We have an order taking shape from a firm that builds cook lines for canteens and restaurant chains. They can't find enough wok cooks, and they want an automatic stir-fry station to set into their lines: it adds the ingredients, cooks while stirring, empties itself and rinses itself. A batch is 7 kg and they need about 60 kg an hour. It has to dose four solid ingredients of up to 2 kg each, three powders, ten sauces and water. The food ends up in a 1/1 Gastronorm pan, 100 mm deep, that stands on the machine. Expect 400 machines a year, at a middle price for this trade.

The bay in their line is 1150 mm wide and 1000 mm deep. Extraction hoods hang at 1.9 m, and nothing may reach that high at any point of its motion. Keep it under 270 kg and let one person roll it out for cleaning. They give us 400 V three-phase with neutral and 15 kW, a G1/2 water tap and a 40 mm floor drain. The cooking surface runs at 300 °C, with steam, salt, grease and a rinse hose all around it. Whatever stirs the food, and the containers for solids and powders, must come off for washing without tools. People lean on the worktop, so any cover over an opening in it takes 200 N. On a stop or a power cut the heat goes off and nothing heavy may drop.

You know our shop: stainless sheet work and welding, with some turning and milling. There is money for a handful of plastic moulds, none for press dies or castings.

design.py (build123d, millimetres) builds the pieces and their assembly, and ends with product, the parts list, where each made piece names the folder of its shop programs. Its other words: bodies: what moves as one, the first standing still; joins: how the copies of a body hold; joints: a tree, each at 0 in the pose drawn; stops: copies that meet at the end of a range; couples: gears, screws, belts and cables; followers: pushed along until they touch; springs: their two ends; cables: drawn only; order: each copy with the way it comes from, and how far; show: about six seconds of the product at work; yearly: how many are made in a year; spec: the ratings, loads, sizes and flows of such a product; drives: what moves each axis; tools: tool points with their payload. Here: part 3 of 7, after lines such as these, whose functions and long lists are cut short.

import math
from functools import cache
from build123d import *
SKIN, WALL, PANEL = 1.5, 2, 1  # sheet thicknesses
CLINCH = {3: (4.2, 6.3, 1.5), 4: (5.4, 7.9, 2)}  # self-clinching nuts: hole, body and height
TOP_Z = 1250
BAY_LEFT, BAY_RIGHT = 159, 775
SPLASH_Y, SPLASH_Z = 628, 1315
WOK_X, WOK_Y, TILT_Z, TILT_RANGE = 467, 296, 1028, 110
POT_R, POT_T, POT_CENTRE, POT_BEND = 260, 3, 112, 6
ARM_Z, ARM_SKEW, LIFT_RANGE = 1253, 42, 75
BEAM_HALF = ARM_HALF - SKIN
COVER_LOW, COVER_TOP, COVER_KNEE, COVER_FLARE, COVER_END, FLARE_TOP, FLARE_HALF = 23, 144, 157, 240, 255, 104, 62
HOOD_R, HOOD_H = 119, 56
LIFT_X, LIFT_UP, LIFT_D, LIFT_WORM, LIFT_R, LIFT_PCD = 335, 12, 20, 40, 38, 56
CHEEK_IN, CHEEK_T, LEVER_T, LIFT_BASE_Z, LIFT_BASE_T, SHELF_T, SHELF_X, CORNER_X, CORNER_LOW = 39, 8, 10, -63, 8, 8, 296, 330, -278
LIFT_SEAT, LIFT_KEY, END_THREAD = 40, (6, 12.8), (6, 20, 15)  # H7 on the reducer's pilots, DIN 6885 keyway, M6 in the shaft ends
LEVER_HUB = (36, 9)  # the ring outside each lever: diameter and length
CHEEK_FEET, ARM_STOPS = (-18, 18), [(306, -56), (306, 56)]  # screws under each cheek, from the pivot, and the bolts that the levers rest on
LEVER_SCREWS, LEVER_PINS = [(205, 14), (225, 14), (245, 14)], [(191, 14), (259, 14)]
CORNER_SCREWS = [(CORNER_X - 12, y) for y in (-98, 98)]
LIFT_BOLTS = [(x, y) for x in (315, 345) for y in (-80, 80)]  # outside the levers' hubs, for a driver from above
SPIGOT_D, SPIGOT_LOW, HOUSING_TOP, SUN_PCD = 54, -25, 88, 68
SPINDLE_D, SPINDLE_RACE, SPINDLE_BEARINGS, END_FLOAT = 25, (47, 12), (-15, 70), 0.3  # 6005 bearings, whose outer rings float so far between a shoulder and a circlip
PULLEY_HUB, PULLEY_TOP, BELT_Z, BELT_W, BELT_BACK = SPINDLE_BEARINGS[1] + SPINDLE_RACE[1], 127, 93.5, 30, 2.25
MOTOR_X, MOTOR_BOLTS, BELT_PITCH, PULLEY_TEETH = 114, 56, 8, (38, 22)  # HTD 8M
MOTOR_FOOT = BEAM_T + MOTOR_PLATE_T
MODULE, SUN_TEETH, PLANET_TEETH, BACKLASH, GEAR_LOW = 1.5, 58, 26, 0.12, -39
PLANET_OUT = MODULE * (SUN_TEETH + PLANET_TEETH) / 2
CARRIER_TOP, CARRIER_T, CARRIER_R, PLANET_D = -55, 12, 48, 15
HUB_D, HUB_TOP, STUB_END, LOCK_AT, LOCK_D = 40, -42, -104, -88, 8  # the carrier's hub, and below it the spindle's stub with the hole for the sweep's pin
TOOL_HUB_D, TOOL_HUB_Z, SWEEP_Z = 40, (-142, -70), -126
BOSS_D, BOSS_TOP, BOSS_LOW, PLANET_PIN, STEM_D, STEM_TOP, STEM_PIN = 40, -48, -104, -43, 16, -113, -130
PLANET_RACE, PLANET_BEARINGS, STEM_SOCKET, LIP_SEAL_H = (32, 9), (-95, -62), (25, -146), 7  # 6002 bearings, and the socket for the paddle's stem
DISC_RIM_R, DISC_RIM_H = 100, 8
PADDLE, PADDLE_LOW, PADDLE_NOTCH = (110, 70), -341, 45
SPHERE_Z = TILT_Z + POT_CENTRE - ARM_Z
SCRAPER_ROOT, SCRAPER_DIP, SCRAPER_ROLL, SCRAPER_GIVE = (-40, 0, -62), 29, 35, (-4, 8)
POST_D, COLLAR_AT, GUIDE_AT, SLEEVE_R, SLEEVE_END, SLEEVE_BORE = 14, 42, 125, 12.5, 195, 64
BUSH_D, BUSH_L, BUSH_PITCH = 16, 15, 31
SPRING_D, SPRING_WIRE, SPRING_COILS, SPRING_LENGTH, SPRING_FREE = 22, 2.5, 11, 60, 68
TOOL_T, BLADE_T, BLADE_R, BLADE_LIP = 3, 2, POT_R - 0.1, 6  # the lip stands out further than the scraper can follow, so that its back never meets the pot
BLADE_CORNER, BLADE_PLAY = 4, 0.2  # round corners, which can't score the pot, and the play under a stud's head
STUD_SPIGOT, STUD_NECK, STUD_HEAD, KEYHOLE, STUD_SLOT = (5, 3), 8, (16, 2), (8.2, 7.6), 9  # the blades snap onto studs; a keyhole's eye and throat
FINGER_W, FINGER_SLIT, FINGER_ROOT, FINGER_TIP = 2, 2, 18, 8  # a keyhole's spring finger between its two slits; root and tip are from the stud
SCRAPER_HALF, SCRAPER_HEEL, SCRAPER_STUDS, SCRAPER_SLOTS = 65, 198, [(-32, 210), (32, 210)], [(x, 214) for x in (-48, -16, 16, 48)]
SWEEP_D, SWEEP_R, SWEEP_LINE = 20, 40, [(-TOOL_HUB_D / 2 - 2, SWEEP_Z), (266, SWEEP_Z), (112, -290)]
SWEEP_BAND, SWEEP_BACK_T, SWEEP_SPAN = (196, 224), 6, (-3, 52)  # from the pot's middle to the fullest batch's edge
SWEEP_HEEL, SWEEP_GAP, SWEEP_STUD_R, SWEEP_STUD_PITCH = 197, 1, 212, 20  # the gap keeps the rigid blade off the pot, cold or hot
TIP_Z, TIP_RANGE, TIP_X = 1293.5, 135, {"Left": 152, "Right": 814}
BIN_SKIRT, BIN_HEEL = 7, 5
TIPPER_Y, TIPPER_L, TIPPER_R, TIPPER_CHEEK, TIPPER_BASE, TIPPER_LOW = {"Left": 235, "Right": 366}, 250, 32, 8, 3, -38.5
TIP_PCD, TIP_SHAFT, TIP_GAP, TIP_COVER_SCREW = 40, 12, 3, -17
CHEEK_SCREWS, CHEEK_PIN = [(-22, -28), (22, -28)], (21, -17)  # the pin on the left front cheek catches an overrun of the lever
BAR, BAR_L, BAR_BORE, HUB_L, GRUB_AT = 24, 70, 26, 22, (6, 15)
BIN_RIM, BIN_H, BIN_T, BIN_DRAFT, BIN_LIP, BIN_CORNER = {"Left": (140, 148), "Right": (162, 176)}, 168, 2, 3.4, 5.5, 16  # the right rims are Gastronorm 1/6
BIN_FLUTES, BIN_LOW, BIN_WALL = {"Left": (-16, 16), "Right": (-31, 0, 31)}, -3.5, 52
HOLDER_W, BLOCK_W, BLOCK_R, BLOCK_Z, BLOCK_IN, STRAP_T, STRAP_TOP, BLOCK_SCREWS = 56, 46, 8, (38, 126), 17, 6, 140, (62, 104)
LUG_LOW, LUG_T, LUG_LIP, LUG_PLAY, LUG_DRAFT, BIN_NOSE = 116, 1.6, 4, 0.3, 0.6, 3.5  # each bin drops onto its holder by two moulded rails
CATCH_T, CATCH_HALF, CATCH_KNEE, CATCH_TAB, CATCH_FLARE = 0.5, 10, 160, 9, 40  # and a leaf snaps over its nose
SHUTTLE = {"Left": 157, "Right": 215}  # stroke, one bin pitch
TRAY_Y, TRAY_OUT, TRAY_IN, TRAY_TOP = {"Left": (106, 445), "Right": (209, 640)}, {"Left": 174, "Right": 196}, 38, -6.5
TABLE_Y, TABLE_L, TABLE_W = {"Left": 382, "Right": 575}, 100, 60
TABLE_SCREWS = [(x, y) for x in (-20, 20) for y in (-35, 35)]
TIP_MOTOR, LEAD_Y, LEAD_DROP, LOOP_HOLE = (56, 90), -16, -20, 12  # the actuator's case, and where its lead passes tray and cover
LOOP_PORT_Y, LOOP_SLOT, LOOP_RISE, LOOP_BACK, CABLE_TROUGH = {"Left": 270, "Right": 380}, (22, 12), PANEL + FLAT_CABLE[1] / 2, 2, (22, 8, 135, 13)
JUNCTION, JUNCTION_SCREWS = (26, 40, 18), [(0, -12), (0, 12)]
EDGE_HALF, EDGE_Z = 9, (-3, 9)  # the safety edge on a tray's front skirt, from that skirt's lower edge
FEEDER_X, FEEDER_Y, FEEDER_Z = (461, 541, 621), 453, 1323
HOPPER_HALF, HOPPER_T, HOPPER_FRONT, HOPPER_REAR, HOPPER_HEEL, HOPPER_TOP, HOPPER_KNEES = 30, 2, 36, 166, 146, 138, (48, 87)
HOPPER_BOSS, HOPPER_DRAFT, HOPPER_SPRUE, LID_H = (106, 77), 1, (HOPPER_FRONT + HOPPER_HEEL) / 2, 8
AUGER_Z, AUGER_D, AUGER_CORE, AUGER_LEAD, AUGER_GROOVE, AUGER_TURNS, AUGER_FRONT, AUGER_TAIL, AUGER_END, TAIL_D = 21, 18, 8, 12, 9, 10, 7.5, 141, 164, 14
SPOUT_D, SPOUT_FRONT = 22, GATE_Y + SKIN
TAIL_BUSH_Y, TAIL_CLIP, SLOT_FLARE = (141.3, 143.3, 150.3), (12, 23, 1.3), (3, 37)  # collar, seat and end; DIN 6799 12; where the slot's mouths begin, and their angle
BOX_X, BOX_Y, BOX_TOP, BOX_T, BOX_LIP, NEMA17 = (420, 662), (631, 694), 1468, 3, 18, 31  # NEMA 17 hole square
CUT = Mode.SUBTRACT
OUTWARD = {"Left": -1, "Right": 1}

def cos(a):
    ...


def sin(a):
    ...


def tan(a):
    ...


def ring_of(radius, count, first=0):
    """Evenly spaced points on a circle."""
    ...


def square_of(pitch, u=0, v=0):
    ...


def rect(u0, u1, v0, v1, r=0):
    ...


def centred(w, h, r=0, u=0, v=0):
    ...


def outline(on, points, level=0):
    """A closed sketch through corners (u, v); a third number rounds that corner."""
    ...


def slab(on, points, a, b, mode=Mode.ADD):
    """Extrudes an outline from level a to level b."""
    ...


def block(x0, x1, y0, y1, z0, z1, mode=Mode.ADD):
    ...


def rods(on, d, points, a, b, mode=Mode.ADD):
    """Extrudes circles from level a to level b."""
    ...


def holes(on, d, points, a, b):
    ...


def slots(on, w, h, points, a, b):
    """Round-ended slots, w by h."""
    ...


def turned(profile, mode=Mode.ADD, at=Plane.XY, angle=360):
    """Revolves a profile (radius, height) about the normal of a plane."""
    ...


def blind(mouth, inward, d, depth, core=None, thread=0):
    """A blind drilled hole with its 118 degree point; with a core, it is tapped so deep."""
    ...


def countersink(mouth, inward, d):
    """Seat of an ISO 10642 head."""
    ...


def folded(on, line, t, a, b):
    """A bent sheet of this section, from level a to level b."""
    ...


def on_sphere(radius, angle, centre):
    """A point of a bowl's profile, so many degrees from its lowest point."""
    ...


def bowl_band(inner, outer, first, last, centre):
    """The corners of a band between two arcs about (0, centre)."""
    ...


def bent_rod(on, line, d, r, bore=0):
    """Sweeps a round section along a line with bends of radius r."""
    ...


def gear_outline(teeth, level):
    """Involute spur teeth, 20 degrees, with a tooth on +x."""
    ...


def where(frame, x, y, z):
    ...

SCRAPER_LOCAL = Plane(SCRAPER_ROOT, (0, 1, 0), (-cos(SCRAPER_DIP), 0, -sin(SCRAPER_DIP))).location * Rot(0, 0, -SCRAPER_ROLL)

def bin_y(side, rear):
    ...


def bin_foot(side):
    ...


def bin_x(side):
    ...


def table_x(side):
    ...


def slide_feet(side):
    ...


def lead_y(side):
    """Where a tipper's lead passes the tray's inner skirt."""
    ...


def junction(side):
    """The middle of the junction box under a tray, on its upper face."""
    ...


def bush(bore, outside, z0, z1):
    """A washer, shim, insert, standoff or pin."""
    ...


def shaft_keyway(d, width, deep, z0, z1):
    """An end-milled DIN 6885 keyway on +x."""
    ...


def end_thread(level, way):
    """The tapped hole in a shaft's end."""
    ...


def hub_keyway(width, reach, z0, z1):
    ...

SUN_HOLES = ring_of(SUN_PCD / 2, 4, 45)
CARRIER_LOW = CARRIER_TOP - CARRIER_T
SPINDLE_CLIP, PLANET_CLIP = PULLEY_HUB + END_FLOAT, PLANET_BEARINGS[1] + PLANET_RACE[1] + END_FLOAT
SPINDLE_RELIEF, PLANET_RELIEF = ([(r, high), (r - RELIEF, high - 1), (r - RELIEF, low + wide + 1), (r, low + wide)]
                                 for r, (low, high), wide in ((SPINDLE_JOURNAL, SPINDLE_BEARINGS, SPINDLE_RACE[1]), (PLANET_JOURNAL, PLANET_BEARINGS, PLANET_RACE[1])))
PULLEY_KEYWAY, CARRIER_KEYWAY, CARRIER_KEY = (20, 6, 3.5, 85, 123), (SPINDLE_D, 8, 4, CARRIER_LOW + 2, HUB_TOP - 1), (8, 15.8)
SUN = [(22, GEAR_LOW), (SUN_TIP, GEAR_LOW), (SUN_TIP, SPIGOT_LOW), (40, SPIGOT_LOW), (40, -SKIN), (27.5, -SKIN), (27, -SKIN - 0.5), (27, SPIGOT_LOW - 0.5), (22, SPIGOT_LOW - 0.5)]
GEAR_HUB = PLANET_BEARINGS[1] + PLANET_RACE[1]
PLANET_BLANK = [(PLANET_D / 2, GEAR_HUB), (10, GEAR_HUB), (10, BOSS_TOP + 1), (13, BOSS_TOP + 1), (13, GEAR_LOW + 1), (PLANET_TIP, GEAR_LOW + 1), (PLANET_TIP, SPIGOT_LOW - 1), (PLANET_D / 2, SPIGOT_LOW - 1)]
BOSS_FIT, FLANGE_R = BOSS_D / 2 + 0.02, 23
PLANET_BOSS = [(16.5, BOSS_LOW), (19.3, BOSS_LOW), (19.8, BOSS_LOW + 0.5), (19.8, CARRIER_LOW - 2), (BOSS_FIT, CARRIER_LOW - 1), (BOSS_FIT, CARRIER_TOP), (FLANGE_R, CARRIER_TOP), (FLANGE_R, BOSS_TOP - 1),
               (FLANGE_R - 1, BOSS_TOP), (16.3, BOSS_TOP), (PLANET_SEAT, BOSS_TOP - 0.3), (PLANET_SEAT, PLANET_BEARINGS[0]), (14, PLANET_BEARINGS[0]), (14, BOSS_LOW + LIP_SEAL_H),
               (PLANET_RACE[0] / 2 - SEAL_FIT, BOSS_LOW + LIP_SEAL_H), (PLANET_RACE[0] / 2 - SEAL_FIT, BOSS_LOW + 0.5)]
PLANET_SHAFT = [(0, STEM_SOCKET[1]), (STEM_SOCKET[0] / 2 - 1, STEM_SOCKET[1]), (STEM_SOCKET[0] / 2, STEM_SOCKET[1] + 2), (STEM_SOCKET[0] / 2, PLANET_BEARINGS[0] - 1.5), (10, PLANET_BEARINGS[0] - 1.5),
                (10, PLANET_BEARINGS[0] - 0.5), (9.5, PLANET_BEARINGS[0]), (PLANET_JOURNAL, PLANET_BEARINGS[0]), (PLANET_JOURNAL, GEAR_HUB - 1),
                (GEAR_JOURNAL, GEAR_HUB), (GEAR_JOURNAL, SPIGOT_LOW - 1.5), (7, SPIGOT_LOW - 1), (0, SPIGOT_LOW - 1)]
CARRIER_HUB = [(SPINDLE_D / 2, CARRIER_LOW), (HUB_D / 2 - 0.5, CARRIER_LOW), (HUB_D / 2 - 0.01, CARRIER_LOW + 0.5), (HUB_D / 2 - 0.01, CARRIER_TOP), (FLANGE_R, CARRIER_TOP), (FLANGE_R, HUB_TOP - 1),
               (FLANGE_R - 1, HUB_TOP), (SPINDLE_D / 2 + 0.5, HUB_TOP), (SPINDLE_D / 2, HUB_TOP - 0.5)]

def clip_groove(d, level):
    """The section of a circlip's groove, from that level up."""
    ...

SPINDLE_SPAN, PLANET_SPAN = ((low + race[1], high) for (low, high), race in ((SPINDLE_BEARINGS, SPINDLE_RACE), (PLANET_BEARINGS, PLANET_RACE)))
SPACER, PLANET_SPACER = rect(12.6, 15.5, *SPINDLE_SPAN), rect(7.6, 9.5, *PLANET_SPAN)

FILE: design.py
SPINDLE_SLEEVE, PLANET_SLEEVE = (rect(bore, outside, low, high - 0.1) for bore, outside, (low, high) in ((21, 23.4, SPINDLE_SPAN), (14, 15.9, PLANET_SPAN)))  # short, so that nothing preloads the balls


@cache
def make_spindle_spacer():  # takes the end screw's pull from one inner ring to the other, past the balls
    with BuildPart() as p:
        turned(SPACER)
    return p.part


@cache
def make_spindle_sleeve():  # lets both outer rings be pushed in or out as one, past the balls
    with BuildPart() as p:
        turned(SPINDLE_SLEEVE)
    return p.part


@cache
def make_planet_spacer():
    with BuildPart() as p:
        turned(PLANET_SPACER)
    return p.part


@cache
def make_planet_sleeve():
    with BuildPart() as p:
        turned(PLANET_SLEEVE)
    return p.part


@cache
def make_sun_gear():
    with BuildPart() as p:
        extrude(gear_outline(SUN_TEETH, GEAR_LOW), SPIGOT_LOW - GEAR_LOW, dir=(0, 0, 1))
        rods("Z", 80, [(0, 0)], SPIGOT_LOW, -SKIN)
        turned([(0, GEAR_LOW), SUN[0], *SUN[:4:-1], (0, -SKIN)], CUT)
        holes("Z", 5.5, SUN_HOLES, GEAR_LOW, 0)
    return p.part


@cache
def make_planet_gear():
    with BuildPart() as p:
        extrude(gear_outline(PLANET_TEETH, GEAR_LOW + 1), SPIGOT_LOW - GEAR_LOW - 2, dir=(0, 0, 1))
        turned([(0, GEAR_HUB), *PLANET_BLANK[1:5], (0, GEAR_LOW + 1)])
        holes("Z", PLANET_D, [(0, 0)], GEAR_HUB, 0)
        holes("X", 4, [(0, PLANET_PIN)], -PLANET_D, PLANET_D)
    return p.part


@cache
def make_planet_boss():
    with BuildPart() as p:
        turned(PLANET_BOSS)
        turned(clip_groove(PLANET_RACE[0], PLANET_CLIP), CUT)
    return p.part


@cache
def make_planet_shaft():
    with BuildPart() as p:
        turned(PLANET_SHAFT)
        turned(PLANET_RELIEF, CUT)
        holes("X", 4, [(0, PLANET_PIN)], -PLANET_D, PLANET_D)
        blind((0, 0, STEM_SOCKET[1]), (0, 0, 1), STEM_D, STEM_TOP + 1 - STEM_SOCKET[1])
        holes("X", 5, [(0, STEM_PIN)], -STEM_D, STEM_D)
    return p.part


@cache
def make_carrier():
    with BuildPart() as p:
        rods("Z", 2 * CARRIER_R, [(0, 0)], CARRIER_LOW, CARRIER_TOP)
        slab("Z", [(-28, 0), (-28, -PLANET_OUT - 28, 28), (28, -PLANET_OUT - 28, 28), (28, 0)], CARRIER_LOW, CARRIER_TOP)
        slab("Z", rect(-62, 0, -20, 20, 4), CARRIER_LOW, CARRIER_TOP)
        block(-70, -35, -POST_D / 2 - 0.1, POST_D / 2 + 0.1, CARRIER_LOW, CARRIER_TOP, CUT)
        holes("Z", HUB_D, [(0, 0)], CARRIER_LOW, CARRIER_TOP)
        holes("Z", BOSS_D, [(0, -PLANET_OUT)], CARRIER_LOW, CARRIER_TOP)
    return p.part


@cache
def make_carrier_hub():  # keyed on the spindle over a circlip: the carrier comes off and lays the gears and their screws bare
    with BuildPart() as p:
        turned(CARRIER_HUB)
        hub_keyway(*CARRIER_KEY, CARRIER_LOW, HUB_TOP)
    return p.part


@cache
def make_splash_disc():  # shuts the hood below the gears
    with BuildPart() as p:
        turned(rect(FLANGE_R + 0.25, HOOD_R - 7, CARRIER_TOP, CARRIER_TOP + SKIN))
        holes("Z", 2 * FLANGE_R + 0.5, [(0, -PLANET_OUT)], CARRIER_TOP, CARRIER_TOP + SKIN)
    return p.part


@cache
def make_disc_rim():  # makes a pan of the disc, which keeps the gears' grease
    with BuildPart() as p:
        turned(rect(DISC_RIM_R - SKIN, DISC_RIM_R, 0, DISC_RIM_H), angle=359.9)
    return p.part


@cache
def make_gear_seal():  # sits on the rim; its lip runs on the inside of the hood
    r = DISC_RIM_R
    with BuildPart() as p:
        turned([(r - 0.2, 0), (r + 6, 0), (r + 6, 1.7), (r + 3.5, 2.2), (r + 10.1, 4.9), (r + 9.5, 5.5), (r - 0.2, 3.5)])
    return p.part


def pulley_radius(teeth):
    return teeth * BELT_PITCH / 2 / math.pi - 0.69


@cache
def pulley(teeth, hub_low):
    r = pulley_radius(teeth)
    with BuildPart() as p:
        rods("Z", 2 * r, [(0, 0)], BELT_Z - 2, PULLEY_TOP - 1.5)
        holes("Z", 5.2, ring_of(r - 0.9, teeth), BELT_Z - 2, PULLEY_TOP)
        for z in (BELT_Z - 3.5, PULLEY_TOP - 1.5):
            rods("Z", 2 * r + 7, [(0, 0)], z, z + 1.5)
        rods("Z", 31, [(0, 0)], hub_low, BELT_Z)
        holes("Z", 20, [(0, 0)], hub_low, PULLEY_TOP)
        hub_keyway(6, 12.8, hub_low, PULLEY_TOP)
    return p.part


@cache
def make_belt():
    large, small = (pulley_radius(teeth) for teeth in PULLEY_TEETH)
    wrap = math.degrees(math.acos((large - small) / MOTOR_X))
    with BuildPart() as p:
        for grow, mode in ((BELT_BACK, Mode.ADD), (0.02, CUT)):
            a, b = large + grow, small + grow
            ends = [(a * cos(wrap), s * a * sin(wrap), BELT_Z) for s in (1, -1)] + [(MOTOR_X + b * cos(wrap), s * b * sin(wrap), BELT_Z) for s in (-1, 1)]
            loop = Wire([Edge.make_three_point_arc(ends[0], (-a, 0, BELT_Z), ends[1]), Edge.make_line(ends[1], ends[2]),
                         Edge.make_three_point_arc(ends[2], (MOTOR_X + b, 0, BELT_Z), ends[3]), Edge.make_line(ends[3], ends[0])])
            extrude(Face(loop), BELT_W, dir=(0, 0, 1), mode=mode)
    return p.part


@cache
def make_stirrer_gearhead():
    with BuildPart() as p:
        slab("Z", centred(76, 76, 8), MOTOR_FOOT, PULLEY_HUB - 2)
        holes("Z", 25.1, [(0, 0)], 40, PULLEY_HUB)
        holes("Z", 5, square_of(MOTOR_BOLTS), MOTOR_FOOT, MOTOR_FOOT + 12)
    return p.part


@cache
def make_stirrer_motor():
    with BuildPart() as p:
        turned([(0, 38), (34, 38), (34, 46), (33, 46), (33, 116), (28, 116), (28, 128), (0, 128)], at=Plane((0, 0, MOTOR_FOOT + 35), z_dir=(1, 0, 0)))
    return p.part


@cache
def make_stirrer_output():
    with BuildPart() as p:
        turned([(0, 40.1), (12.5, 40.1), (12.5, PULLEY_HUB), (10, PULLEY_HUB), (10, PULLEY_TOP - 0.5), (0, PULLEY_TOP - 0.5)])
        shaft_keyway(*PULLEY_KEYWAY)
        holes("Z", 6, [(0, 0)], PULLEY_TOP - 15.5, PULLEY_TOP)
    return p.part


# ---------------------------------------------------------------- stirring tools; each comes off for washing by one ball lock pin, and its blade by hand
STEM_LOW = PADDLE_LOW + PADDLE[1] - PADDLE_NOTCH


@cache
def make_paddle_stem():
    with BuildPart() as p:
        rods("Z", STEM_D - 0.04, [(0, 0)], STEM_LOW, STEM_TOP)  # h9 bar
        holes("X", 5.2, [(0, STEM_PIN)], -STEM_D, STEM_D)
    return p.part


@cache
def make_paddle():
    with BuildPart() as p:
        slab("Y", [(-PADDLE[0] / 2, PADDLE_LOW, 16), (PADDLE[0] / 2, PADDLE_LOW, 16), (PADDLE[0] / 2, PADDLE_LOW + 36, 8), (16, PADDLE_LOW + PADDLE[1], 4),
                   (-16, PADDLE_LOW + PADDLE[1], 4), (-PADDLE[0] / 2, PADDLE_LOW + 36, 8)], -TOOL_T / 2, TOOL_T / 2)
        block(-STEM_D / 2 - 0.1, STEM_D / 2 + 0.1, -TOOL_T, TOOL_T, STEM_LOW, 0, CUT)
    return p.part


SLEEVE_START = COLLAR_AT + SPRING_LENGTH
SCRAPER_POST = [(0, 0), (POST_D / 2 - 0.03, 0), (POST_D / 2 - 0.03, COLLAR_AT - 4), (12, COLLAR_AT - 4), (12, COLLAR_AT), (POST_D / 2 - 0.03, COLLAR_AT), (POST_D / 2 - 0.03, 149), (POST_D / 2 - 1, 150), (0, 150)]
GUIDE_SLOT = (POST_D, 5.2, POST_D, GUIDE_AT - SCRAPER_GIVE[1] - 2.5, GUIDE_AT - SCRAPER_GIVE[0] + 2.5)
SCRAPER_SLEEVE = [(0, SLEEVE_START), (SLEEVE_R, SLEEVE_START), (SLEEVE_R, SLEEVE_END - 1), (SLEEVE_R - 1, SLEEVE_END), (0, SLEEVE_END)]


@cache
def make_scraper_post():
    with BuildPart() as p:
        turned(SCRAPER_POST)
        shaft_keyway(*GUIDE_SLOT)
    return p.part


@cache
def make_scraper_spring():
    return bush(SPRING_D - 2 * SPRING_WIRE, SPRING_D, 0, SPRING_LENGTH)


@cache
def make_scraper_sleeve():
    with BuildPart() as p:
        turned(SCRAPER_SLEEVE)
        blind((0, 0, SLEEVE_START), (0, 0, 1), BUSH_D, SLEEVE_BORE)
        holes("X", 5, [(0, GUIDE_AT)], -SLEEVE_R - 1, SLEEVE_R + 1)
    return p.part


STUD_GRIP = BLADE_T + BLADE_PLAY
STUD_TOP = STUD_GRIP + STUD_HEAD[1]
BLADE_STUD = [(0, -STUD_SPIGOT[1]), (STUD_SPIGOT[0] / 2 - 0.35, -STUD_SPIGOT[1]), (STUD_SPIGOT[0] / 2 - 0.05, 0.3 - STUD_SPIGOT[1]), (STUD_SPIGOT[0] / 2 - 0.05, 0), (STUD_NECK / 2, 0), (STUD_NECK / 2, STUD_GRIP),
              (STUD_HEAD[0] / 2, STUD_GRIP), (STUD_HEAD[0] / 2, STUD_TOP - 0.5), (STUD_HEAD[0] / 2 - 0.5, STUD_TOP), (0, STUD_TOP)]


@cache
def make_blade_stud():  # plug-welded from behind
    with BuildPart() as p:
        turned(BLADE_STUD)
    return p.part


def keyhole(u, v, mouth, y0, y1):
    """Snaps over a stud: one flank is solid, the other a barbed spring finger. It opens away from the pot, which therefore keeps the blade on."""
    (eye, throat), way, out = KEYHOLE, math.copysign(1, mouth - v), abs(mouth - v) + 5
    r, barb, behind = eye / 2, throat - eye / 2, eye / 2 + FINGER_W
    slit_end = lambda x: [(x, -FINGER_ROOT, FINGER_SLIT / 2), (x + FINGER_SLIT, -FINGER_ROOT, FINGER_SLIT / 2)]
    flank = [(-r - 3, out), (-r, r), (-r, 0), (r - FINGER_SLIT, 0)]
    finger = [(r, 0), (barb, math.sqrt(r ** 2 - barb ** 2)), (r, FINGER_TIP, 0.8), (behind, FINGER_TIP, 0.8)]
    room = flank + slit_end(r - FINGER_SLIT) + finger + slit_end(behind) + [(behind + FINGER_SLIT, out)]
    holes("Y", eye, [(u, v)], y0, y1)
    slab("Y", [(u - x, v + way * z, *radius) for x, z, *radius in room], y0, y1, CUT)


def scraper_edge(short, y0, y1):
    """Trims a plate of the scraper to the pot, so far short of it."""
    centre = (SCRAPER_LOCAL.inverse() * Pos(0, 0, SPHERE_Z)).position
    radius = math.sqrt((BLADE_R - short) ** 2 - max((y - centre.Y) ** 2 for y in (y0, y1)))
    rods("Y", 2 * radius, [(centre.X, centre.Z)], y0, y1, Mode.INTERSECT)


@cache
def make_scraper_back():
    half, y = SCRAPER_HALF, TOOL_T / 2
    with BuildPart() as p:
        slab("Y", [(-21, 172, 3), (21, 172, 3), (half, SCRAPER_HEEL, 4), (half, 300), (-half, 300), (-half, SCRAPER_HEEL, 4)], -y, y)
        scraper_edge(BLADE_LIP, -y, y)
        block(-SLEEVE_R - 0.1, SLEEVE_R + 0.1, -y, y, 0, SLEEVE_END, CUT)
        holes("Y", STUD_SPIGOT[0], SCRAPER_STUDS, -y, y)
        slots("Y", 14, 2.5, SCRAPER_SLOTS, -y, y)
    return p.part


@cache
def make_scraper_blade():  # spring-hard stainless, for the pot's heat; its blunt edge trails along the pot, and the spring holds it there
    y0, y1 = TOOL_T / 2, TOOL_T / 2 + BLADE_T
    with BuildPart() as p:
        slab("Y", rect(-SCRAPER_HALF, SCRAPER_HALF, SCRAPER_HEEL, 300), y0, y1)
        scraper_edge(0, y0, y1)
        corners = p.edges().filter_by(Axis.Y).group_by(Axis.X)
        fillet(corners[0] + corners[-1], BLADE_CORNER)
        for x, z in SCRAPER_STUDS:
            keyhole(x, z, SCRAPER_HEEL, y0, y1)
    return p.part


TOOL_HUB = [(0, TOOL_HUB_Z[0]), (TOOL_HUB_D / 2 - 2, TOOL_HUB_Z[0]), (TOOL_HUB_D / 2, TOOL_HUB_Z[0] + 2), (TOOL_HUB_D / 2, TOOL_HUB_Z[1] - 1), (TOOL_HUB_D / 2 - 1, TOOL_HUB_Z[1]),
            (SPINDLE_D / 2 + 1, TOOL_HUB_Z[1]), (SPINDLE_D / 2, TOOL_HUB_Z[1] - 1), (SPINDLE_D / 2, STUB_END - 1), (10, STUB_END - 1)]


@cache
def make_tool_hub():  # slides onto the spindle's stub, and its pin carries the torque
    with BuildPart() as p:
        turned(TOOL_HUB + [(0, STUB_END - 1)])
        blind((0, 0, STUB_END), (0, 0, -1), 20, 1)
        holes("Y", LOCK_D, [(0, LOCK_AT)], -TOOL_HUB_D, TOOL_HUB_D)
        holes("X", SWEEP_D, [(0, SWEEP_Z)], -TOOL_HUB_D, TOOL_HUB_D)
    return p.part


@cache
def make_sweep_rod():
    with BuildPart() as p:
        bent_rod("Y", SWEEP_LINE, SWEEP_D - 0.04, SWEEP_R)  # h9 bar
    return p.part


SWEEP_FACE = SWEEP_D / 2 + SWEEP_BACK_T
SWEEP_MIDDLE = Pos(0, 0, SPHERE_Z) * Rot(0, -sum(SWEEP_SPAN) / 2, 0)  # about the pot's centre; the blade's middle points down
SWEEP_HALF = (SWEEP_SPAN[1] - SWEEP_SPAN[0]) / 2
SWEEP_STUDS = [on_sphere(SWEEP_STUD_R, k * SWEEP_STUD_PITCH, 0) for k in (-1, 0, 1)]


@cache
def make_sweep_back():
    with BuildPart() as p:
        slab("Y", bowl_band(*SWEEP_BAND, -SWEEP_HALF, SWEEP_HALF, 0), SWEEP_D / 2, SWEEP_FACE)
        holes("Y", STUD_SPIGOT[0], SWEEP_STUDS, 0, SWEEP_FACE)
    return p.part


@cache
def make_sweep_blade():  # spring-hard stainless; snaps on in the middle, and its outer slots let it grow
    y0, y1, (left, middle, right) = SWEEP_FACE, SWEEP_FACE + BLADE_T, SWEEP_STUDS
    with BuildPart() as p:
        slab("Y", bowl_band(SWEEP_HEEL, math.sqrt((POT_R - SWEEP_GAP) ** 2 - y1 ** 2), -SWEEP_HALF, SWEEP_HALF, 0), y0, y1)
        fillet(p.edges().filter_by(Axis.Y), BLADE_CORNER)
        keyhole(*middle, -SWEEP_HEEL, y0, y1)
        slots("Y", STUD_SLOT, 40, [(x, z + 20 - KEYHOLE[0] / 2) for x, z in (left, right)], y0, y1)
    return p.part


# ---------------------------------------------------------------- lift axis. Cheeks, levers and shaft: z along the pivot, x up, y to the rear
LIFT_HOLES = ring_of(LIFT_PCD / 2, 4, 45)
LIFT_END = BEAM_HALF + LEVER_T
LEVER_END = LIFT_END + LEVER_HUB[1]
LIFT_SHAFT = [(0, 0.5 - LEVER_END), (9.5, 0.5 - LEVER_END), (LIFT_D / 2 - 0.01, 1 - LEVER_END), (LIFT_D / 2 - 0.01, LEVER_END - 1), (9.5, LEVER_END - 0.5), (0, LEVER_END - 0.5)]
LIFT_KEYWAYS = [(LIFT_D, 6, 3.5, -23, 23), (LIFT_D, 6, 3.5, BEAM_HALF - 3, LEVER_END + 5), (LIFT_D, 6, 3.5, -LEVER_END - 5, 3 - BEAM_HALF)]
SHELF_TOP = LIFT_BASE_Z - LIFT_BASE_T
FOOT_SCREWS = [(LIFT_X + way * u, way * (CHEEK_IN + CHEEK_T / 2)) for way in (1, -1) for u in CHEEK_FEET]


def corner_outline(x, clear=0):
    """The bay's rear left corner behind x, in the arm's frame."""
    left, rear = WOK_X - BAY_LEFT - clear, SPLASH_Y - WOK_Y - clear
    s, c = sin(ARM_SKEW), cos(ARM_SKEW)
    return [(x, (x * c - rear) / s), (left * s + rear * c, left * c - rear * s), (x, (left - x * s) / c)]


@cache
def make_corner_shelf():
    with BuildPart() as p:
        slab("Z", [(*q, 3) for q in corner_outline(SHELF_X)], SHELF_TOP - SHELF_T, SHELF_TOP)
        slab("Z", centred(64, 64, 6, LIFT_X + LIFT_WORM), SHELF_TOP - SHELF_T, SHELF_TOP, CUT)
        slab("Z", centred(40, 22, 4, LIFT_X + LIFT_WORM + 29), SHELF_TOP - SHELF_T, SHELF_TOP, CUT)
        holes("Z", 6, LIFT_BOLTS, SHELF_TOP - SHELF_T, SHELF_TOP)
        holes("Z", 12, FOOT_SCREWS, SHELF_TOP - SHELF_T, SHELF_TOP)
        holes("Z", 11, ARM_STOPS, SHELF_TOP - SHELF_T, SHELF_TOP)
        holes("Z", 5, CORNER_SCREWS, SHELF_TOP - SHELF_T, SHELF_TOP)
    return p.part


@cache
def make_corner_cover():
    (right, apex, left), top = corner_outline(CORNER_X + SKIN, 0.5), SHELF_TOP - SHELF_T - SKIN
    with BuildPart() as p:
        folded("Y", [(CORNER_X - 22, top), (CORNER_X, top), (CORNER_X, CORNER_LOW), (CORNER_X + 3 * SKIN, CORNER_LOW)], SKIN, right[1] + 4, left[1] - 4)
        slab("Z", [(CORNER_X + 3 * SKIN, right[1] + 4), (*apex, 3), (CORNER_X + 3 * SKIN, left[1] - 4)], CORNER_LOW, CORNER_LOW + SKIN)
        for y0, y1 in ((right[1], right[1] + 4), (left[1] - 4, left[1])):
            block(CORNER_X, CORNER_X + SKIN, y0, y1, CORNER_LOW + 3 * SKIN, top - 2 * SKIN)
        holes("Z", 5.5, CORNER_SCREWS, top, top + SKIN)
    return p.part


@cache
def make_lift_base():
    with BuildPart() as p:
        slab("Z", [(SHELF_X, -92, 4), (346, -92, 4), (378, -60, 4), (378, -33, 2), (342, -33, 4), (342, 33, 4), (378, 33, 2), (378, 60, 4), (346, 92, 4), (SHELF_X, 92, 4)], SHELF_TOP, LIFT_BASE_Z)
        holes("Z", 8.5, LIFT_BOLTS, SHELF_TOP, LIFT_BASE_Z)  # wide, so that the stirrer can be centred on the pot
        holes("Z", 6, FOOT_SCREWS, SHELF_TOP, LIFT_BASE_Z)
        holes("Z", 8, ARM_STOPS, SHELF_TOP, LIFT_BASE_Z)
    return p.part


@cache
def make_lift_cheek():  # screwed to the reducer on its pilot first, and then to the base
    r, foot = LIFT_R - 1, LIFT_BASE_Z - LIFT_UP
    with BuildPart() as p:
        slab("Z", [(foot, -r), (r, -r, r), (r, r, r), (foot, r)], 0, CHEEK_T)
        holes("Z", LIFT_SEAT, [(0, 0)], 0, CHEEK_T)
        holes("Z", 5.5, LIFT_HOLES, 0, CHEEK_T)
        for x, y in LIFT_HOLES:
            countersink((x, y, CHEEK_T), (0, 0, -1), 5)
        for y in CHEEK_FEET:
            blind((foot, y, CHEEK_T / 2), (1, 0, 0), 5, 14, 4.2, 11)
    return p.part


def lever_blank():
    with BuildPart() as p:
        slab("Z", rect(-LIFT_UP, COVER_LOW - LIFT_UP - 0.5, LEVER_PINS[0][0] - 9 - LIFT_X, 0, 3), 0, LEVER_T)
        rods("Z", 42, [(0, 0)], 0, LEVER_T)
        holes("Z", LIFT_D, [(0, 0)], 0, LEVER_T)
        holes("Z", 6.6, [(z - LIFT_UP, x - LIFT_X) for x, z in LEVER_SCREWS], 0, LEVER_T)
        holes("Z", 6, [(z - LIFT_UP, x - LIFT_X) for x, z in LEVER_PINS], 0, LEVER_T)
    return p.part


@cache
def make_lift_lever():
    with BuildPart() as p:
        add(lever_blank())
        hub_keyway(*LIFT_KEY, 0, LEVER_T)
    return p.part


@cache
def make_lever_hub():  # welded to the lever's outer face, then bored and broached with it, for a key of twice the length
    with BuildPart() as p:
        turned(rect(LIFT_D / 2, LEVER_HUB[0] / 2, 0, LEVER_HUB[1]))
        hub_keyway(*LIFT_KEY, 0, LEVER_HUB[1])
    return p.part


@cache
def make_lift_shaft():
    with BuildPart() as p:
        turned(LIFT_SHAFT)
        for keyway in LIFT_KEYWAYS:
            shaft_keyway(*keyway)
        for way in (-1, 1):
            end_thread(way * (LEVER_END - 0.5), -way)
    return p.part


@cache
def make_lift_reducer():  # size 40 worm case, whose two output bearings carry the arm; its input points down
    with BuildPart() as p:
        rods("Z", 2 * LIFT_R, [(0, 0)], -CHEEK_IN, CHEEK_IN)
        block(-LIFT_R, 30, 0, LIFT_WORM, -27, 27)
        rods("X", 54, [(LIFT_WORM, 0)], LIFT_BASE_Z + 3 - LIFT_UP, 32)
        turned([(0, -CHEEK_IN - 3), (LIFT_SEAT / 2 - 0.5, -CHEEK_IN - 3), (LIFT_SEAT / 2 - 0.01, -CHEEK_IN - 2.5), (LIFT_SEAT / 2 - 0.01, CHEEK_IN + 2.5), (LIFT_SEAT / 2 - 0.5, CHEEK_IN + 3), (0, CHEEK_IN + 3)])
        holes("Z", 30.1, [(0, 0)], -LIFT_END, LIFT_END)
        for way in (-1, 1):
            holes("Z", 5, LIFT_HOLES, way * CHEEK_IN, way * (CHEEK_IN - 12))
    return p.part


# ---------------------------------------------------------------- bin carriages
def slide_base(side):  # origin under the table at home
    front = -SHUTTLE[side] - TABLE_L / 2
    with BuildPart() as p:
        block(-TABLE_W / 2, TABLE_W / 2, front - 8, TABLE_L / 2 + 8, 0, 20)
        slab("Y", [(-15, 4), (15, 4), (15, 14), (10, 14), (10, 20), (-10, 20), (-10, 14), (-15, 14)], front, TABLE_L / 2, CUT)
        slab("Y", rect(-TABLE_W / 2, TABLE_W / 2, 0, 32, 3), front - 58, front - 8)
        holes("Z", 4, slide_feet(side), 0, 10)
    return p.part


@cache
def make_left_slide():
    return slide_base("Left")


@cache
def make_right_slide():
    return slide_base("Right")

@cache
def make_slide_table():
    top = TIP_Z + TRAY_TOP - WALL - TOP_Z
    with BuildPart() as p:
        half = [(14.95, 4.05), (14.95, 13.95), (9.95, 13.95), (9.95, 21), (TABLE_W / 2, 21), (TABLE_W / 2, top)]
        slab("Y", half + [(-x, z) for x, z in half[::-1]], -TABLE_L / 2, TABLE_L / 2)
        holes("Z", 4, TABLE_SCREWS, top - 10, top)
    return p.part


def tray(side):  # x from its middle, y as in the cabinet, heights from the tipping axis
    half, (front, rear) = (TRAY_OUT[side] - TRAY_IN) / 2, TRAY_Y[side]
    out = OUTWARD[side] * half
    with BuildPart() as p:
        folded("Y", [(half, TIPPER_LOW), (half, TRAY_TOP), (-half, TRAY_TOP), (-half, TIPPER_LOW)], WALL, front + 2 * WALL, rear)
        folded("X", [(rear, TRAY_TOP), (front, TRAY_TOP), (front, TIPPER_LOW)], WALL, 2 * WALL - half, half - 2 * WALL)
        for x in (-half, half - WALL):
            block(x, x + WALL, front + 0.2, front + 2 * WALL, TIPPER_LOW, TRAY_TOP - 3 * WALL)
        for x in (WALL + 0.2 - half, half - 2 * WALL):
            block(x, x + WALL - 0.2, front, front + WALL, TIPPER_LOW, TRAY_TOP - 3 * WALL)
        holes("Z", 4.5, [(x, TABLE_Y[side] + y) for x, y in TABLE_SCREWS], TRAY_TOP - WALL, TRAY_TOP)
        holes("X", 4, [((front + rear) / 2 + y, TRAY_TOP - 12) for y in (-55, 55)], out * 0.9, out)
        holes("X", LOOP_HOLE, [(lead_y(side), LEAD_DROP)], -out * 0.9, -out)
        holes("Z", 4.5, [where(Pos(-table_x(side), 0, 0) * junction(side), x, y, 0)[:2] for x, y in JUNCTION_SCREWS], TRAY_TOP - WALL, TRAY_TOP)
    return p.part


@cache
def make_left_tray():
    return tray("Left")


@cache
def make_right_tray():
    return tray("Right")


@cache
def safety_edge(side):  # stops the machine at a touch from ahead, behind or below, where the tray runs out over the console
    half = (TRAY_OUT[side] - TRAY_IN) / 2 - WALL - 0.5
    with BuildPart() as p:
        slab("X", rect(-EDGE_HALF, EDGE_HALF, *EDGE_Z, 3), -half, half)
        block(-half, half, 0.1 - WALL / 2, WALL / 2 - 0.1, 0, EDGE_Z[1], CUT)
    return p.part


@cache
def make_cable_trough():  # guides the rolling cable and keeps it off the column top
    wide, high, length, _ = CABLE_TROUGH
    with BuildPart() as p:
        folded("Y", [(-wide / 2, high), (-wide / 2, 0), (wide / 2, 0), (wide / 2, high)], PANEL, -length, 0)
    return p.part


@cache
def make_junction_box():  # grips the flat cable, and feeds tipper and safety edge by round leads
    wide, length, high = JUNCTION
    with BuildPart() as p:
        slab("Z", centred(wide, length, 3), -high, 0)
        holes("Z", 4, JUNCTION_SCREWS, -8, 0)
    return p.part


@cache
def make_bin_stop():  # its foot points to +x, under the bin
    with BuildPart() as p:
        folded("Y", [(-1.5, 17), (0, 0), (14, 0)], SKIN, -38, 38)
    return p.part


@cache
def make_tipper_base():
    end, low = TIPPER_L / 2 - TIPPER_CHEEK, TIPPER_LOW - TIPPER_BASE
    with BuildPart() as p:
        folded("X", [(-end, -21), (-end, low), (end, low), (end, -21)], TIPPER_BASE, 2 - TIPPER_R, TIPPER_R - 2)
        slab("Z", rect(0, TRAY_IN + 6, 10 - end, end - 10, 2), low, TIPPER_LOW)
        for way in (-1, 1):
            holes("Y", TIP_MOTOR[0] + 1, [(0, 0)], way * end, way * (end - TIPPER_BASE))
        holes("Y", CLINCH[4][0], CHEEK_SCREWS, -end, end)
    return p.part


TIP_HOLES = ring_of(TIP_PCD / 2, 4)


@cache
def make_tipper_cheek():  # y up; its outer face is z = 0
    low = TIPPER_LOW - TIPPER_BASE
    with BuildPart() as p:
        slab("Z", [(-TIPPER_R, low), (TIPPER_R, low), (TIPPER_R, TIPPER_R, TIPPER_R), (-TIPPER_R, TIPPER_R, TIPPER_R)], -TIPPER_CHEEK, 0)
        holes("Z", 28.3, [(0, 0)], -TIPPER_CHEEK, 0)
        holes("Z", 4.5, TIP_HOLES + CHEEK_SCREWS, -TIPPER_CHEEK, 0)
        for way in (-1, 1):
            blind((way * TIPPER_R, TIP_COVER_SCREW, -TIPPER_CHEEK / 2), (-way, 0, 0), 3, 8, 2.5, 6)
    return p.part


@cache
def make_glide_strip():  # carries the tipper and its bins on the column top
    with BuildPart() as p:
        slab("Z", rect(-6, 14, -100, 100, 3), TOP_Z - TIP_Z + 0.05, TIPPER_LOW - TIPPER_BASE)
    return p.part


@cache
def make_tipper_cover():
    r = TIPPER_R + SKIN
    with BuildPart() as p:
        folded("Y", [(r, TIPPER_LOW), (r, r, TIPPER_R), (-r, r, TIPPER_R), (-r, TIPPER_LOW)], SKIN, -TIPPER_L / 2, TIPPER_L / 2)
        holes("X", 3.4, [(way * (TIPPER_L - TIPPER_CHEEK) / 2, TIP_COVER_SCREW) for way in (-1, 1)], -r, -TIPPER_R)
        holes("X", LOOP_HOLE, [(LEAD_Y, LEAD_DROP)], TIPPER_R, r)
    return p.part


@cache
def make_tipper_motor():  # gears and flat motor in the first 60, brake and driver behind; its front face is z = 0
    r, length = TIP_MOTOR[0] / 2, TIP_MOTOR[1]
    with BuildPart() as p:
        turned([(0, -length), (r - 2, -length), (r - 2, 30 - length), (r, 30 - length), (r, 0), (14, 0), (14, 6), (6.05, 6), (6.05, -20), (0, -20)])
        holes("Z", 4, TIP_HOLES, -10, 0)
    return p.part


@cache
def make_tipper_shaft():
    with BuildPart() as p:
        rods("Z", TIP_SHAFT - 0.02, [(0, 0)], -19.9, 31)
        block(-TIP_SHAFT, -5, -TIP_SHAFT, TIP_SHAFT, 11, 31, CUT)
    return p.part


def lever_bar(length):
    slab("Z", centred(BAR, BAR, 1), 0, length)
    holes("X", 5, [(0, z) for z in GRUB_AT], -BAR, 0)


@cache
def make_lever_bar():
    with BuildPart() as p:
        lever_bar(BAR_L)
        blind((0, 0, 0), (0, 0, 1), TIP_SHAFT, BAR_BORE)
    return p.part


@cache
def make_rear_hub():
    with BuildPart() as p:
        lever_bar(HUB_L)
        holes("Z", TIP_SHAFT, [(0, 0)], 0, HUB_L)
    return p.part


BLOCK_HOLES, HOLDER_BACK = [(0, z) for z in BLOCK_SCREWS], BIN_WALL - STRAP_T


@cache
def make_lever_plate():
    with BuildPart() as p:
        slab("X", [(-BAR_L / 2, -BAR / 2), (BAR_L / 2, -BAR / 2), (BAR_L / 2, BLOCK_Z[1] + 6, 8), (-BAR_L / 2, BLOCK_Z[1] + 6, 8)], BAR / 2, BLOCK_IN)
        holes("X", 4.5, BLOCK_HOLES, BAR / 2, BLOCK_IN)
    return p.part


@cache
def make_bin_block():
    with BuildPart() as p:
        slab("Z", rect(BLOCK_IN, HOLDER_BACK - CATCH_T, -BLOCK_W / 2, BLOCK_W / 2, BLOCK_R), *BLOCK_Z)
        holes("X", 4.5, BLOCK_HOLES, BLOCK_IN, BIN_WALL)
    return p.part


@cache
def make_bin_catch():  # its window holds the bin's nose while it tips; a thumb pushes its tab back
    x, nose = HOLDER_BACK, (BIN_H - BIN_SKIRT + BIN_LOW - HOLDER_BACK * sin(BIN_DRAFT)) / cos(BIN_DRAFT)
    with BuildPart() as p:
        folded("Y", [(x, BLOCK_Z[1] - 5), (x, CATCH_KNEE, 4 * CATCH_T), (x - CATCH_TAB * sin(CATCH_FLARE), CATCH_KNEE + CATCH_TAB * cos(CATCH_FLARE))], CATCH_T, -CATCH_HALF, CATCH_HALF)
        slab("X", rect(BLOCK_R - BLOCK_W / 2, BLOCK_W / 2 - BLOCK_R, *BLOCK_Z, 2), x - CATCH_T, x)
        slab("X", rect(-3, 3, STRAP_TOP, nose + 0.3, 0.5), x - CATCH_T, x, CUT)
        holes("X", 4.5, BLOCK_HOLES, x - CATCH_T, x)
    return p.part


@cache
def make_bin_plate():
    with BuildPart() as p:
        slab("X", rect(-HOLDER_W / 2, HOLDER_W / 2, 6, STRAP_TOP, 3), BIN_WALL - STRAP_T, BIN_WALL)
        holes("X", 4, BLOCK_HOLES, 0, BIN_WALL)
    return p.part


def rear_strap(side):  # reaches round the tipper from the rear hub to the rear bin
    way = OUTWARD[side]
    hub = way * (TIPPER_Y[side] + TIPPER_L + TIP_GAP + HUB_L - bin_y(side, 1))
    leg = hub + way * STRAP_T
    with BuildPart() as p:
        folded("Z", [(BIN_WALL, 0), (BIN_WALL, leg, 2 * STRAP_T), (32, leg)][::way], STRAP_T, -4, 30)
        slab("Y", [(-16, -16, 4), (16, -16, 4), (32, -4), (32, 30), (-16, 16, 4)], hub, leg)
        slab("X", rect(-HOLDER_W / 2, HOLDER_W / 2, -4, STRAP_TOP, 3), BIN_WALL - STRAP_T, BIN_WALL)
        block(BIN_WALL - STRAP_T, BIN_WALL, 0, way * HOLDER_W, -4, 30)
        holes("X", 4, BLOCK_HOLES, 0, BIN_WALL)
    return p.part


@cache
def make_left_strap():
    return rear_strap("Left")


@cache
def make_right_strap():
    return rear_strap("Right")


def bin_body(side, inset, z0, z1):
    """The bin's drafted form, so far inside its outer face."""
    w, l = bin_foot(side)
    level = lambda z: outline("Z", centred(*(s + 2 * (z * tan(BIN_DRAFT) - inset) for s in (w, l)), BIN_CORNER + z * tan(BIN_DRAFT) - inset), z)
    body = Solid.make_loft([level(z0).outer_wire(), level(z1).outer_wire()], ruled=True)
    return body.fillet(BIN_HEEL - inset, body.edges().group_by(Axis.Z)[0])


def bin_hanger(side):
    """Two rails that wrap the holder's edges, and a rib that stands on its top and carries the nose; all run up into the rim, for the mould."""
    held = lambda x: tuple(where(Pos(-bin_x(side), 0, -BIN_LOW) * Rot(0, -BIN_DRAFT, 0), x, 0, STRAP_TOP)[::2])
    wall = lambda z: BIN_T / 2 - bin_foot(side)[0] / 2 - z * tan(BIN_DRAFT)
    (lip, seat), rim, parting, roof, edge = held(HOLDER_BACK - LUG_PLAY), -BIN_RIM[side][0] / 2, BIN_H - BIN_SKIRT, BIN_H - 1.5, HOLDER_W / 2 + LUG_PLAY
    grown = lambda z: (z - seat) * tan(LUG_DRAFT)

    def rail(z, way):
        g = grown(z)
        corners = [(wall(z), edge - g), (lip + g, edge - g), (lip + g, edge - LUG_LIP - g), (lip - LUG_T - g, edge - LUG_LIP - g), (lip - LUG_T - g, edge + LUG_T + g), (wall(z), edge + LUG_T + g)]
        return outline("Z", [(x, way * y) for x, y in corners], z)

    def web(middle, low):
        return [(middle + way * (LUG_T / 2 + grown(z)), z) for way, z in ((-1, low), (1, low), (1, roof), (-1, roof))]

    with BuildPart() as p:
        slab("Y", [held(BIN_WALL + BIN_T / 2), held(HOLDER_BACK + LUG_PLAY), (rim - BIN_NOSE, parting - 1.5), (rim - BIN_NOSE, parting), (rim + 0.8, parting), (rim + 0.8, roof), (wall(roof), roof)], -LUG_T, LUG_T)
        slab("X", web(0, LUG_LOW), 2 * rim, 0, Mode.INTERSECT)
        for way in (-1, 1):
            loft([rail(z, way) for z in (LUG_LOW, parting)], ruled=True)
            slab("X", web(way * (edge + LUG_T / 2), parting), rim + 0.8, wall(parting))
    return p.part


def moulded_bin(side):
    """Origin under its middle, holder on -x; its wall has no hole."""
    w, l = bin_foot(side)
    rim = lambda inset: centred(BIN_RIM[side][0] - 2 * inset, BIN_RIM[side][1] - 2 * inset, BIN_CORNER + BIN_H * tan(BIN_DRAFT) + BIN_LIP - inset)
    flutes = [((x, s * l / 2), (0, s)) for x in BIN_FLUTES[side] for s in (-1, 1)] + [((w / 2, y), (1, 0)) for y in BIN_FLUTES[side]] + [((-w / 2, y), (-1, 0)) for y in (-36, 36)]
    with BuildPart() as p:
        add(bin_body(side, 0, 0, BIN_H - 1))
        for (x, y), (nx, ny) in flutes:
            flute = Plane((x + 5.2 * nx, y + 5.2 * ny, 0), z_dir=(nx * sin(BIN_DRAFT), ny * sin(BIN_DRAFT), cos(BIN_DRAFT)))
            holes(flute, 12, [(0, 0)], -2, BIN_H + 2)
        with BuildPart():  # the turned-down rim
            extrude(outline("Z", rim(0), BIN_H - BIN_SKIRT), BIN_SKIRT, dir=(0, 0, 1), taper=1)
            extrude(outline("Z", rim(1.6), BIN_H - BIN_SKIRT), BIN_SKIRT - BIN_T, dir=(0, 0, 1), taper=1, mode=CUT)
        add(bin_hanger(side))
        add(bin_body(side, BIN_T, BIN_T, BIN_H + 1), mode=CUT)
    return p.part


@cache
def make_left_bin():
    return moulded_bin("Left")


@cache
def make_right_bin():
    return moulded_bin("Right")


# ---------------------------------------------------------------- powder feeders
def hopper_body(inset, top):
    """The hopper's form, so far inside its outer face: a round-bottomed trough under a box, all drafted."""
    half, low, (heel, knee) = HOPPER_HALF - inset, SKIN + inset, HOPPER_KNEES
    lean = lambda z: (HOPPER_TOP - z) * tan(HOPPER_DRAFT)
    foot, front, rear = half - lean(low), HOPPER_FRONT + inset, HOPPER_REAR - inset
    with BuildPart() as p:
        slab("Y", [(lean(top) - half, top), (-foot, low, foot - 0.5), (foot, low, foot - 0.5), (half - lean(top), top)], 0, HOPPER_REAR)
        slab("X", [(front + lean(top), top), (front + lean(0), 0), (HOPPER_HEEL - inset - heel * tan(HOPPER_DRAFT), 0), (HOPPER_HEEL - inset, heel + inset / 4),
                   (rear - lean(knee + inset / 4), knee + inset / 4), (rear - lean(top), top)], -HOPPER_HALF, HOPPER_HALF, Mode.INTERSECT)
        corner = [outline("Z", rect(d - half, half - d, front + d, rear - d, 5 - inset), z) for z, d in ((0, lean(0) - 0.1), (top, lean(top) - 0.1))]
        loft(corner, ruled=True, mode=Mode.INTERSECT)
    return p.part


def moulded_hopper():
    with BuildPart() as p:
        add(hopper_body(0, HOPPER_TOP))
        rods("X", 9, [HOPPER_BOSS], -HOPPER_HALF - 0.8, HOPPER_HALF + 0.8)
        add(hopper_body(HOPPER_T, HOPPER_TOP + 1), mode=CUT)
    return p.part


@cache
def make_hopper():
    with BuildPart() as p:
        add(moulded_hopper())
        holes("Y", SPOUT_D, [(0, AUGER_Z)], HOPPER_FRONT, HOPPER_FRONT + 6)
        holes("Y", SPOUT_D, [(0, AUGER_Z)], HOPPER_HEEL - 6, HOPPER_HEEL + 1)
    return p.part


def lid_outline(grow):
    return rect(-HOPPER_HALF - grow, HOPPER_HALF + grow, HOPPER_FRONT - grow, HOPPER_REAR + grow, 5 + grow)


@cache
def make_hopper_lid():  # its origin is on the hopper's rim
    with BuildPart() as p:
        extrude(outline("Z", lid_outline(2), HOPPER_T - LID_H), LID_H, dir=(0, 0, 1), taper=1)
        slab("Z", rect(-10, 10, HOPPER_FRONT - 7, HOPPER_FRONT, 1), HOPPER_T - LID_H, HOPPER_T - LID_H + 1.5)
        extrude(outline("Z", lid_outline(0.4), HOPPER_T - LID_H), LID_H - HOPPER_T, dir=(0, 0, 1), taper=1, mode=CUT)
    return p.part


SPOUT_SEAT = HOPPER_FRONT + HOPPER_T + (HOPPER_TOP - AUGER_Z + 13) * tan(HOPPER_DRAFT)  # the collar lies inside, so that the powder seats it
SPOUT = [(AUGER_D / 2 + 0.2, SPOUT_FRONT), (SPOUT_D / 2 - 0.1, SPOUT_FRONT), (SPOUT_D / 2 - 0.1, SPOUT_SEAT - 4), (SPOUT_D / 2 + 0.1, SPOUT_SEAT - 3), (SPOUT_D / 2 + 0.1, SPOUT_SEAT),
         (13, SPOUT_SEAT), (13, SPOUT_SEAT + 3), (AUGER_D / 2 + 0.2, SPOUT_SEAT + 3)]
FLIGHT_START = 14
NOSE_DEEP, NOSE_R, NOSE_RUN = AUGER_LEAD - AUGER_GROOVE + 0.5, 3, 2  # the flight's first quarter turn is cut away, so that it begins at its full thickness: depth, root radius and run-in
AUGER = [(0, AUGER_FRONT), (AUGER_CORE / 2, AUGER_FRONT), (AUGER_CORE / 2, FLIGHT_START), (AUGER_D / 2, FLIGHT_START), (AUGER_D / 2, AUGER_TAIL), (TAIL_D / 2, AUGER_TAIL), (TAIL_D / 2, AUGER_END), (0, AUGER_END)]
TONGUE, TONGUE_DEEP = 4, 9
TAIL_BUSH = [(TAIL_D / 2 + 0.15, TAIL_BUSH_Y[2]), (SPOUT_D / 2 - 0.1, TAIL_BUSH_Y[2]), (SPOUT_D / 2 - 0.1, TAIL_BUSH_Y[1] + 3.5), (SPOUT_D / 2 + 0.1, TAIL_BUSH_Y[1] + 2.5), (SPOUT_D / 2 + 0.1, TAIL_BUSH_Y[1]),
             (13, TAIL_BUSH_Y[1]), (13, TAIL_BUSH_Y[0]), (TAIL_D / 2 + 0.15, TAIL_BUSH_Y[0])]
TAIL_GROOVE = (TAIL_BUSH_Y[2] + 0.2, TAIL_BUSH_Y[2] + 0.25 + TAIL_CLIP[2])
SLOT_FLANK = [(way * y, TONGUE / 2 + 0.1 + (y - SLOT_FLARE[0]) * tan(SLOT_FLARE[1])) for way, y in ((1, TAIL_D / 2), (1, SLOT_FLARE[0]), (-1, SLOT_FLARE[0]), (-1, TAIL_D / 2))]
SLOT_DEEP = TONGUE_DEEP + 0.5


@cache
def make_spout():
    with BuildPart() as p:
        turned(SPOUT)
    return p.part


@cache
def make_tail_bush():  # takes the auger's thrust, and the clip behind it keeps the auger in a carried hopper
    with BuildPart() as p:
        turned(TAIL_BUSH)
    return p.part


@cache
def make_auger():
    start = FLIGHT_START - AUGER_LEAD
    groove = Solid.sweep(outline("Y", rect(AUGER_CORE / 2 + 0.02, AUGER_D / 2 + 1, start, start + AUGER_GROOVE)), Wire([Edge.make_helix(AUGER_LEAD, AUGER_LEAD, AUGER_D / 2, (0, 0, start))]), is_frenet=True)
    with BuildPart() as p:
        turned(AUGER)
        for k in range(AUGER_TURNS):
            add(groove.moved(Pos(0, 0, k * AUGER_LEAD)), mode=CUT)
        with BuildSketch(Plane.XY.offset(FLIGHT_START)) as nose:
            Polygon((0, -NOSE_RUN), (AUGER_D, -NOSE_RUN), (AUGER_D, AUGER_D), (0, AUGER_D), align=None)
            Circle(AUGER_CORE / 2, mode=CUT)
            fillet(nose.vertices().sort_by_distance((0, AUGER_CORE / 2))[0], NOSE_R)
        extrude(amount=NOSE_DEEP, mode=CUT)
        turned(rect(TAIL_CLIP[0] / 2, TAIL_D, *TAIL_GROOVE), CUT)
        slab("Z", [(x, y) for y, x in SLOT_FLANK] + [(-x, -y) for y, x in SLOT_FLANK], AUGER_END - SLOT_DEEP, AUGER_END, CUT)  # the flared mouths turn it onto the tongue, which parks upright
    return p.part


FEED_FACE = BOX_Y[0] + BOX_T - FEEDER_Y


@cache
def make_feeder_motor():
    with BuildPart() as p:
        slab("Z", centred(42, 42, 4), FEED_FACE, FEED_FACE + 24)
        slab("Z", centred(42, 42, 7), FEED_FACE + 24, FEED_FACE + 58)
        rods("Z", 22, [(0, 0)], FEED_FACE - 2, FEED_FACE)
        holes("Z", 8.1, [(0, 0)], FEED_FACE - 2, FEED_FACE + 15)
        holes("Z", 3, square_of(NEMA17), FEED_FACE, FEED_FACE + 6)
    return p.part


@cache
def make_feeder_shaft():  # its tongue plugs into the auger
    with BuildPart() as p:
        rods("Z", 8, [(0, 0)], AUGER_END - TONGUE_DEEP, FEED_FACE + 14.9)
        for way in (-1, 1):
            block(way * TONGUE / 2, way * 5, -5, 5, 0, AUGER_END + 0.5, CUT)
    return p.part
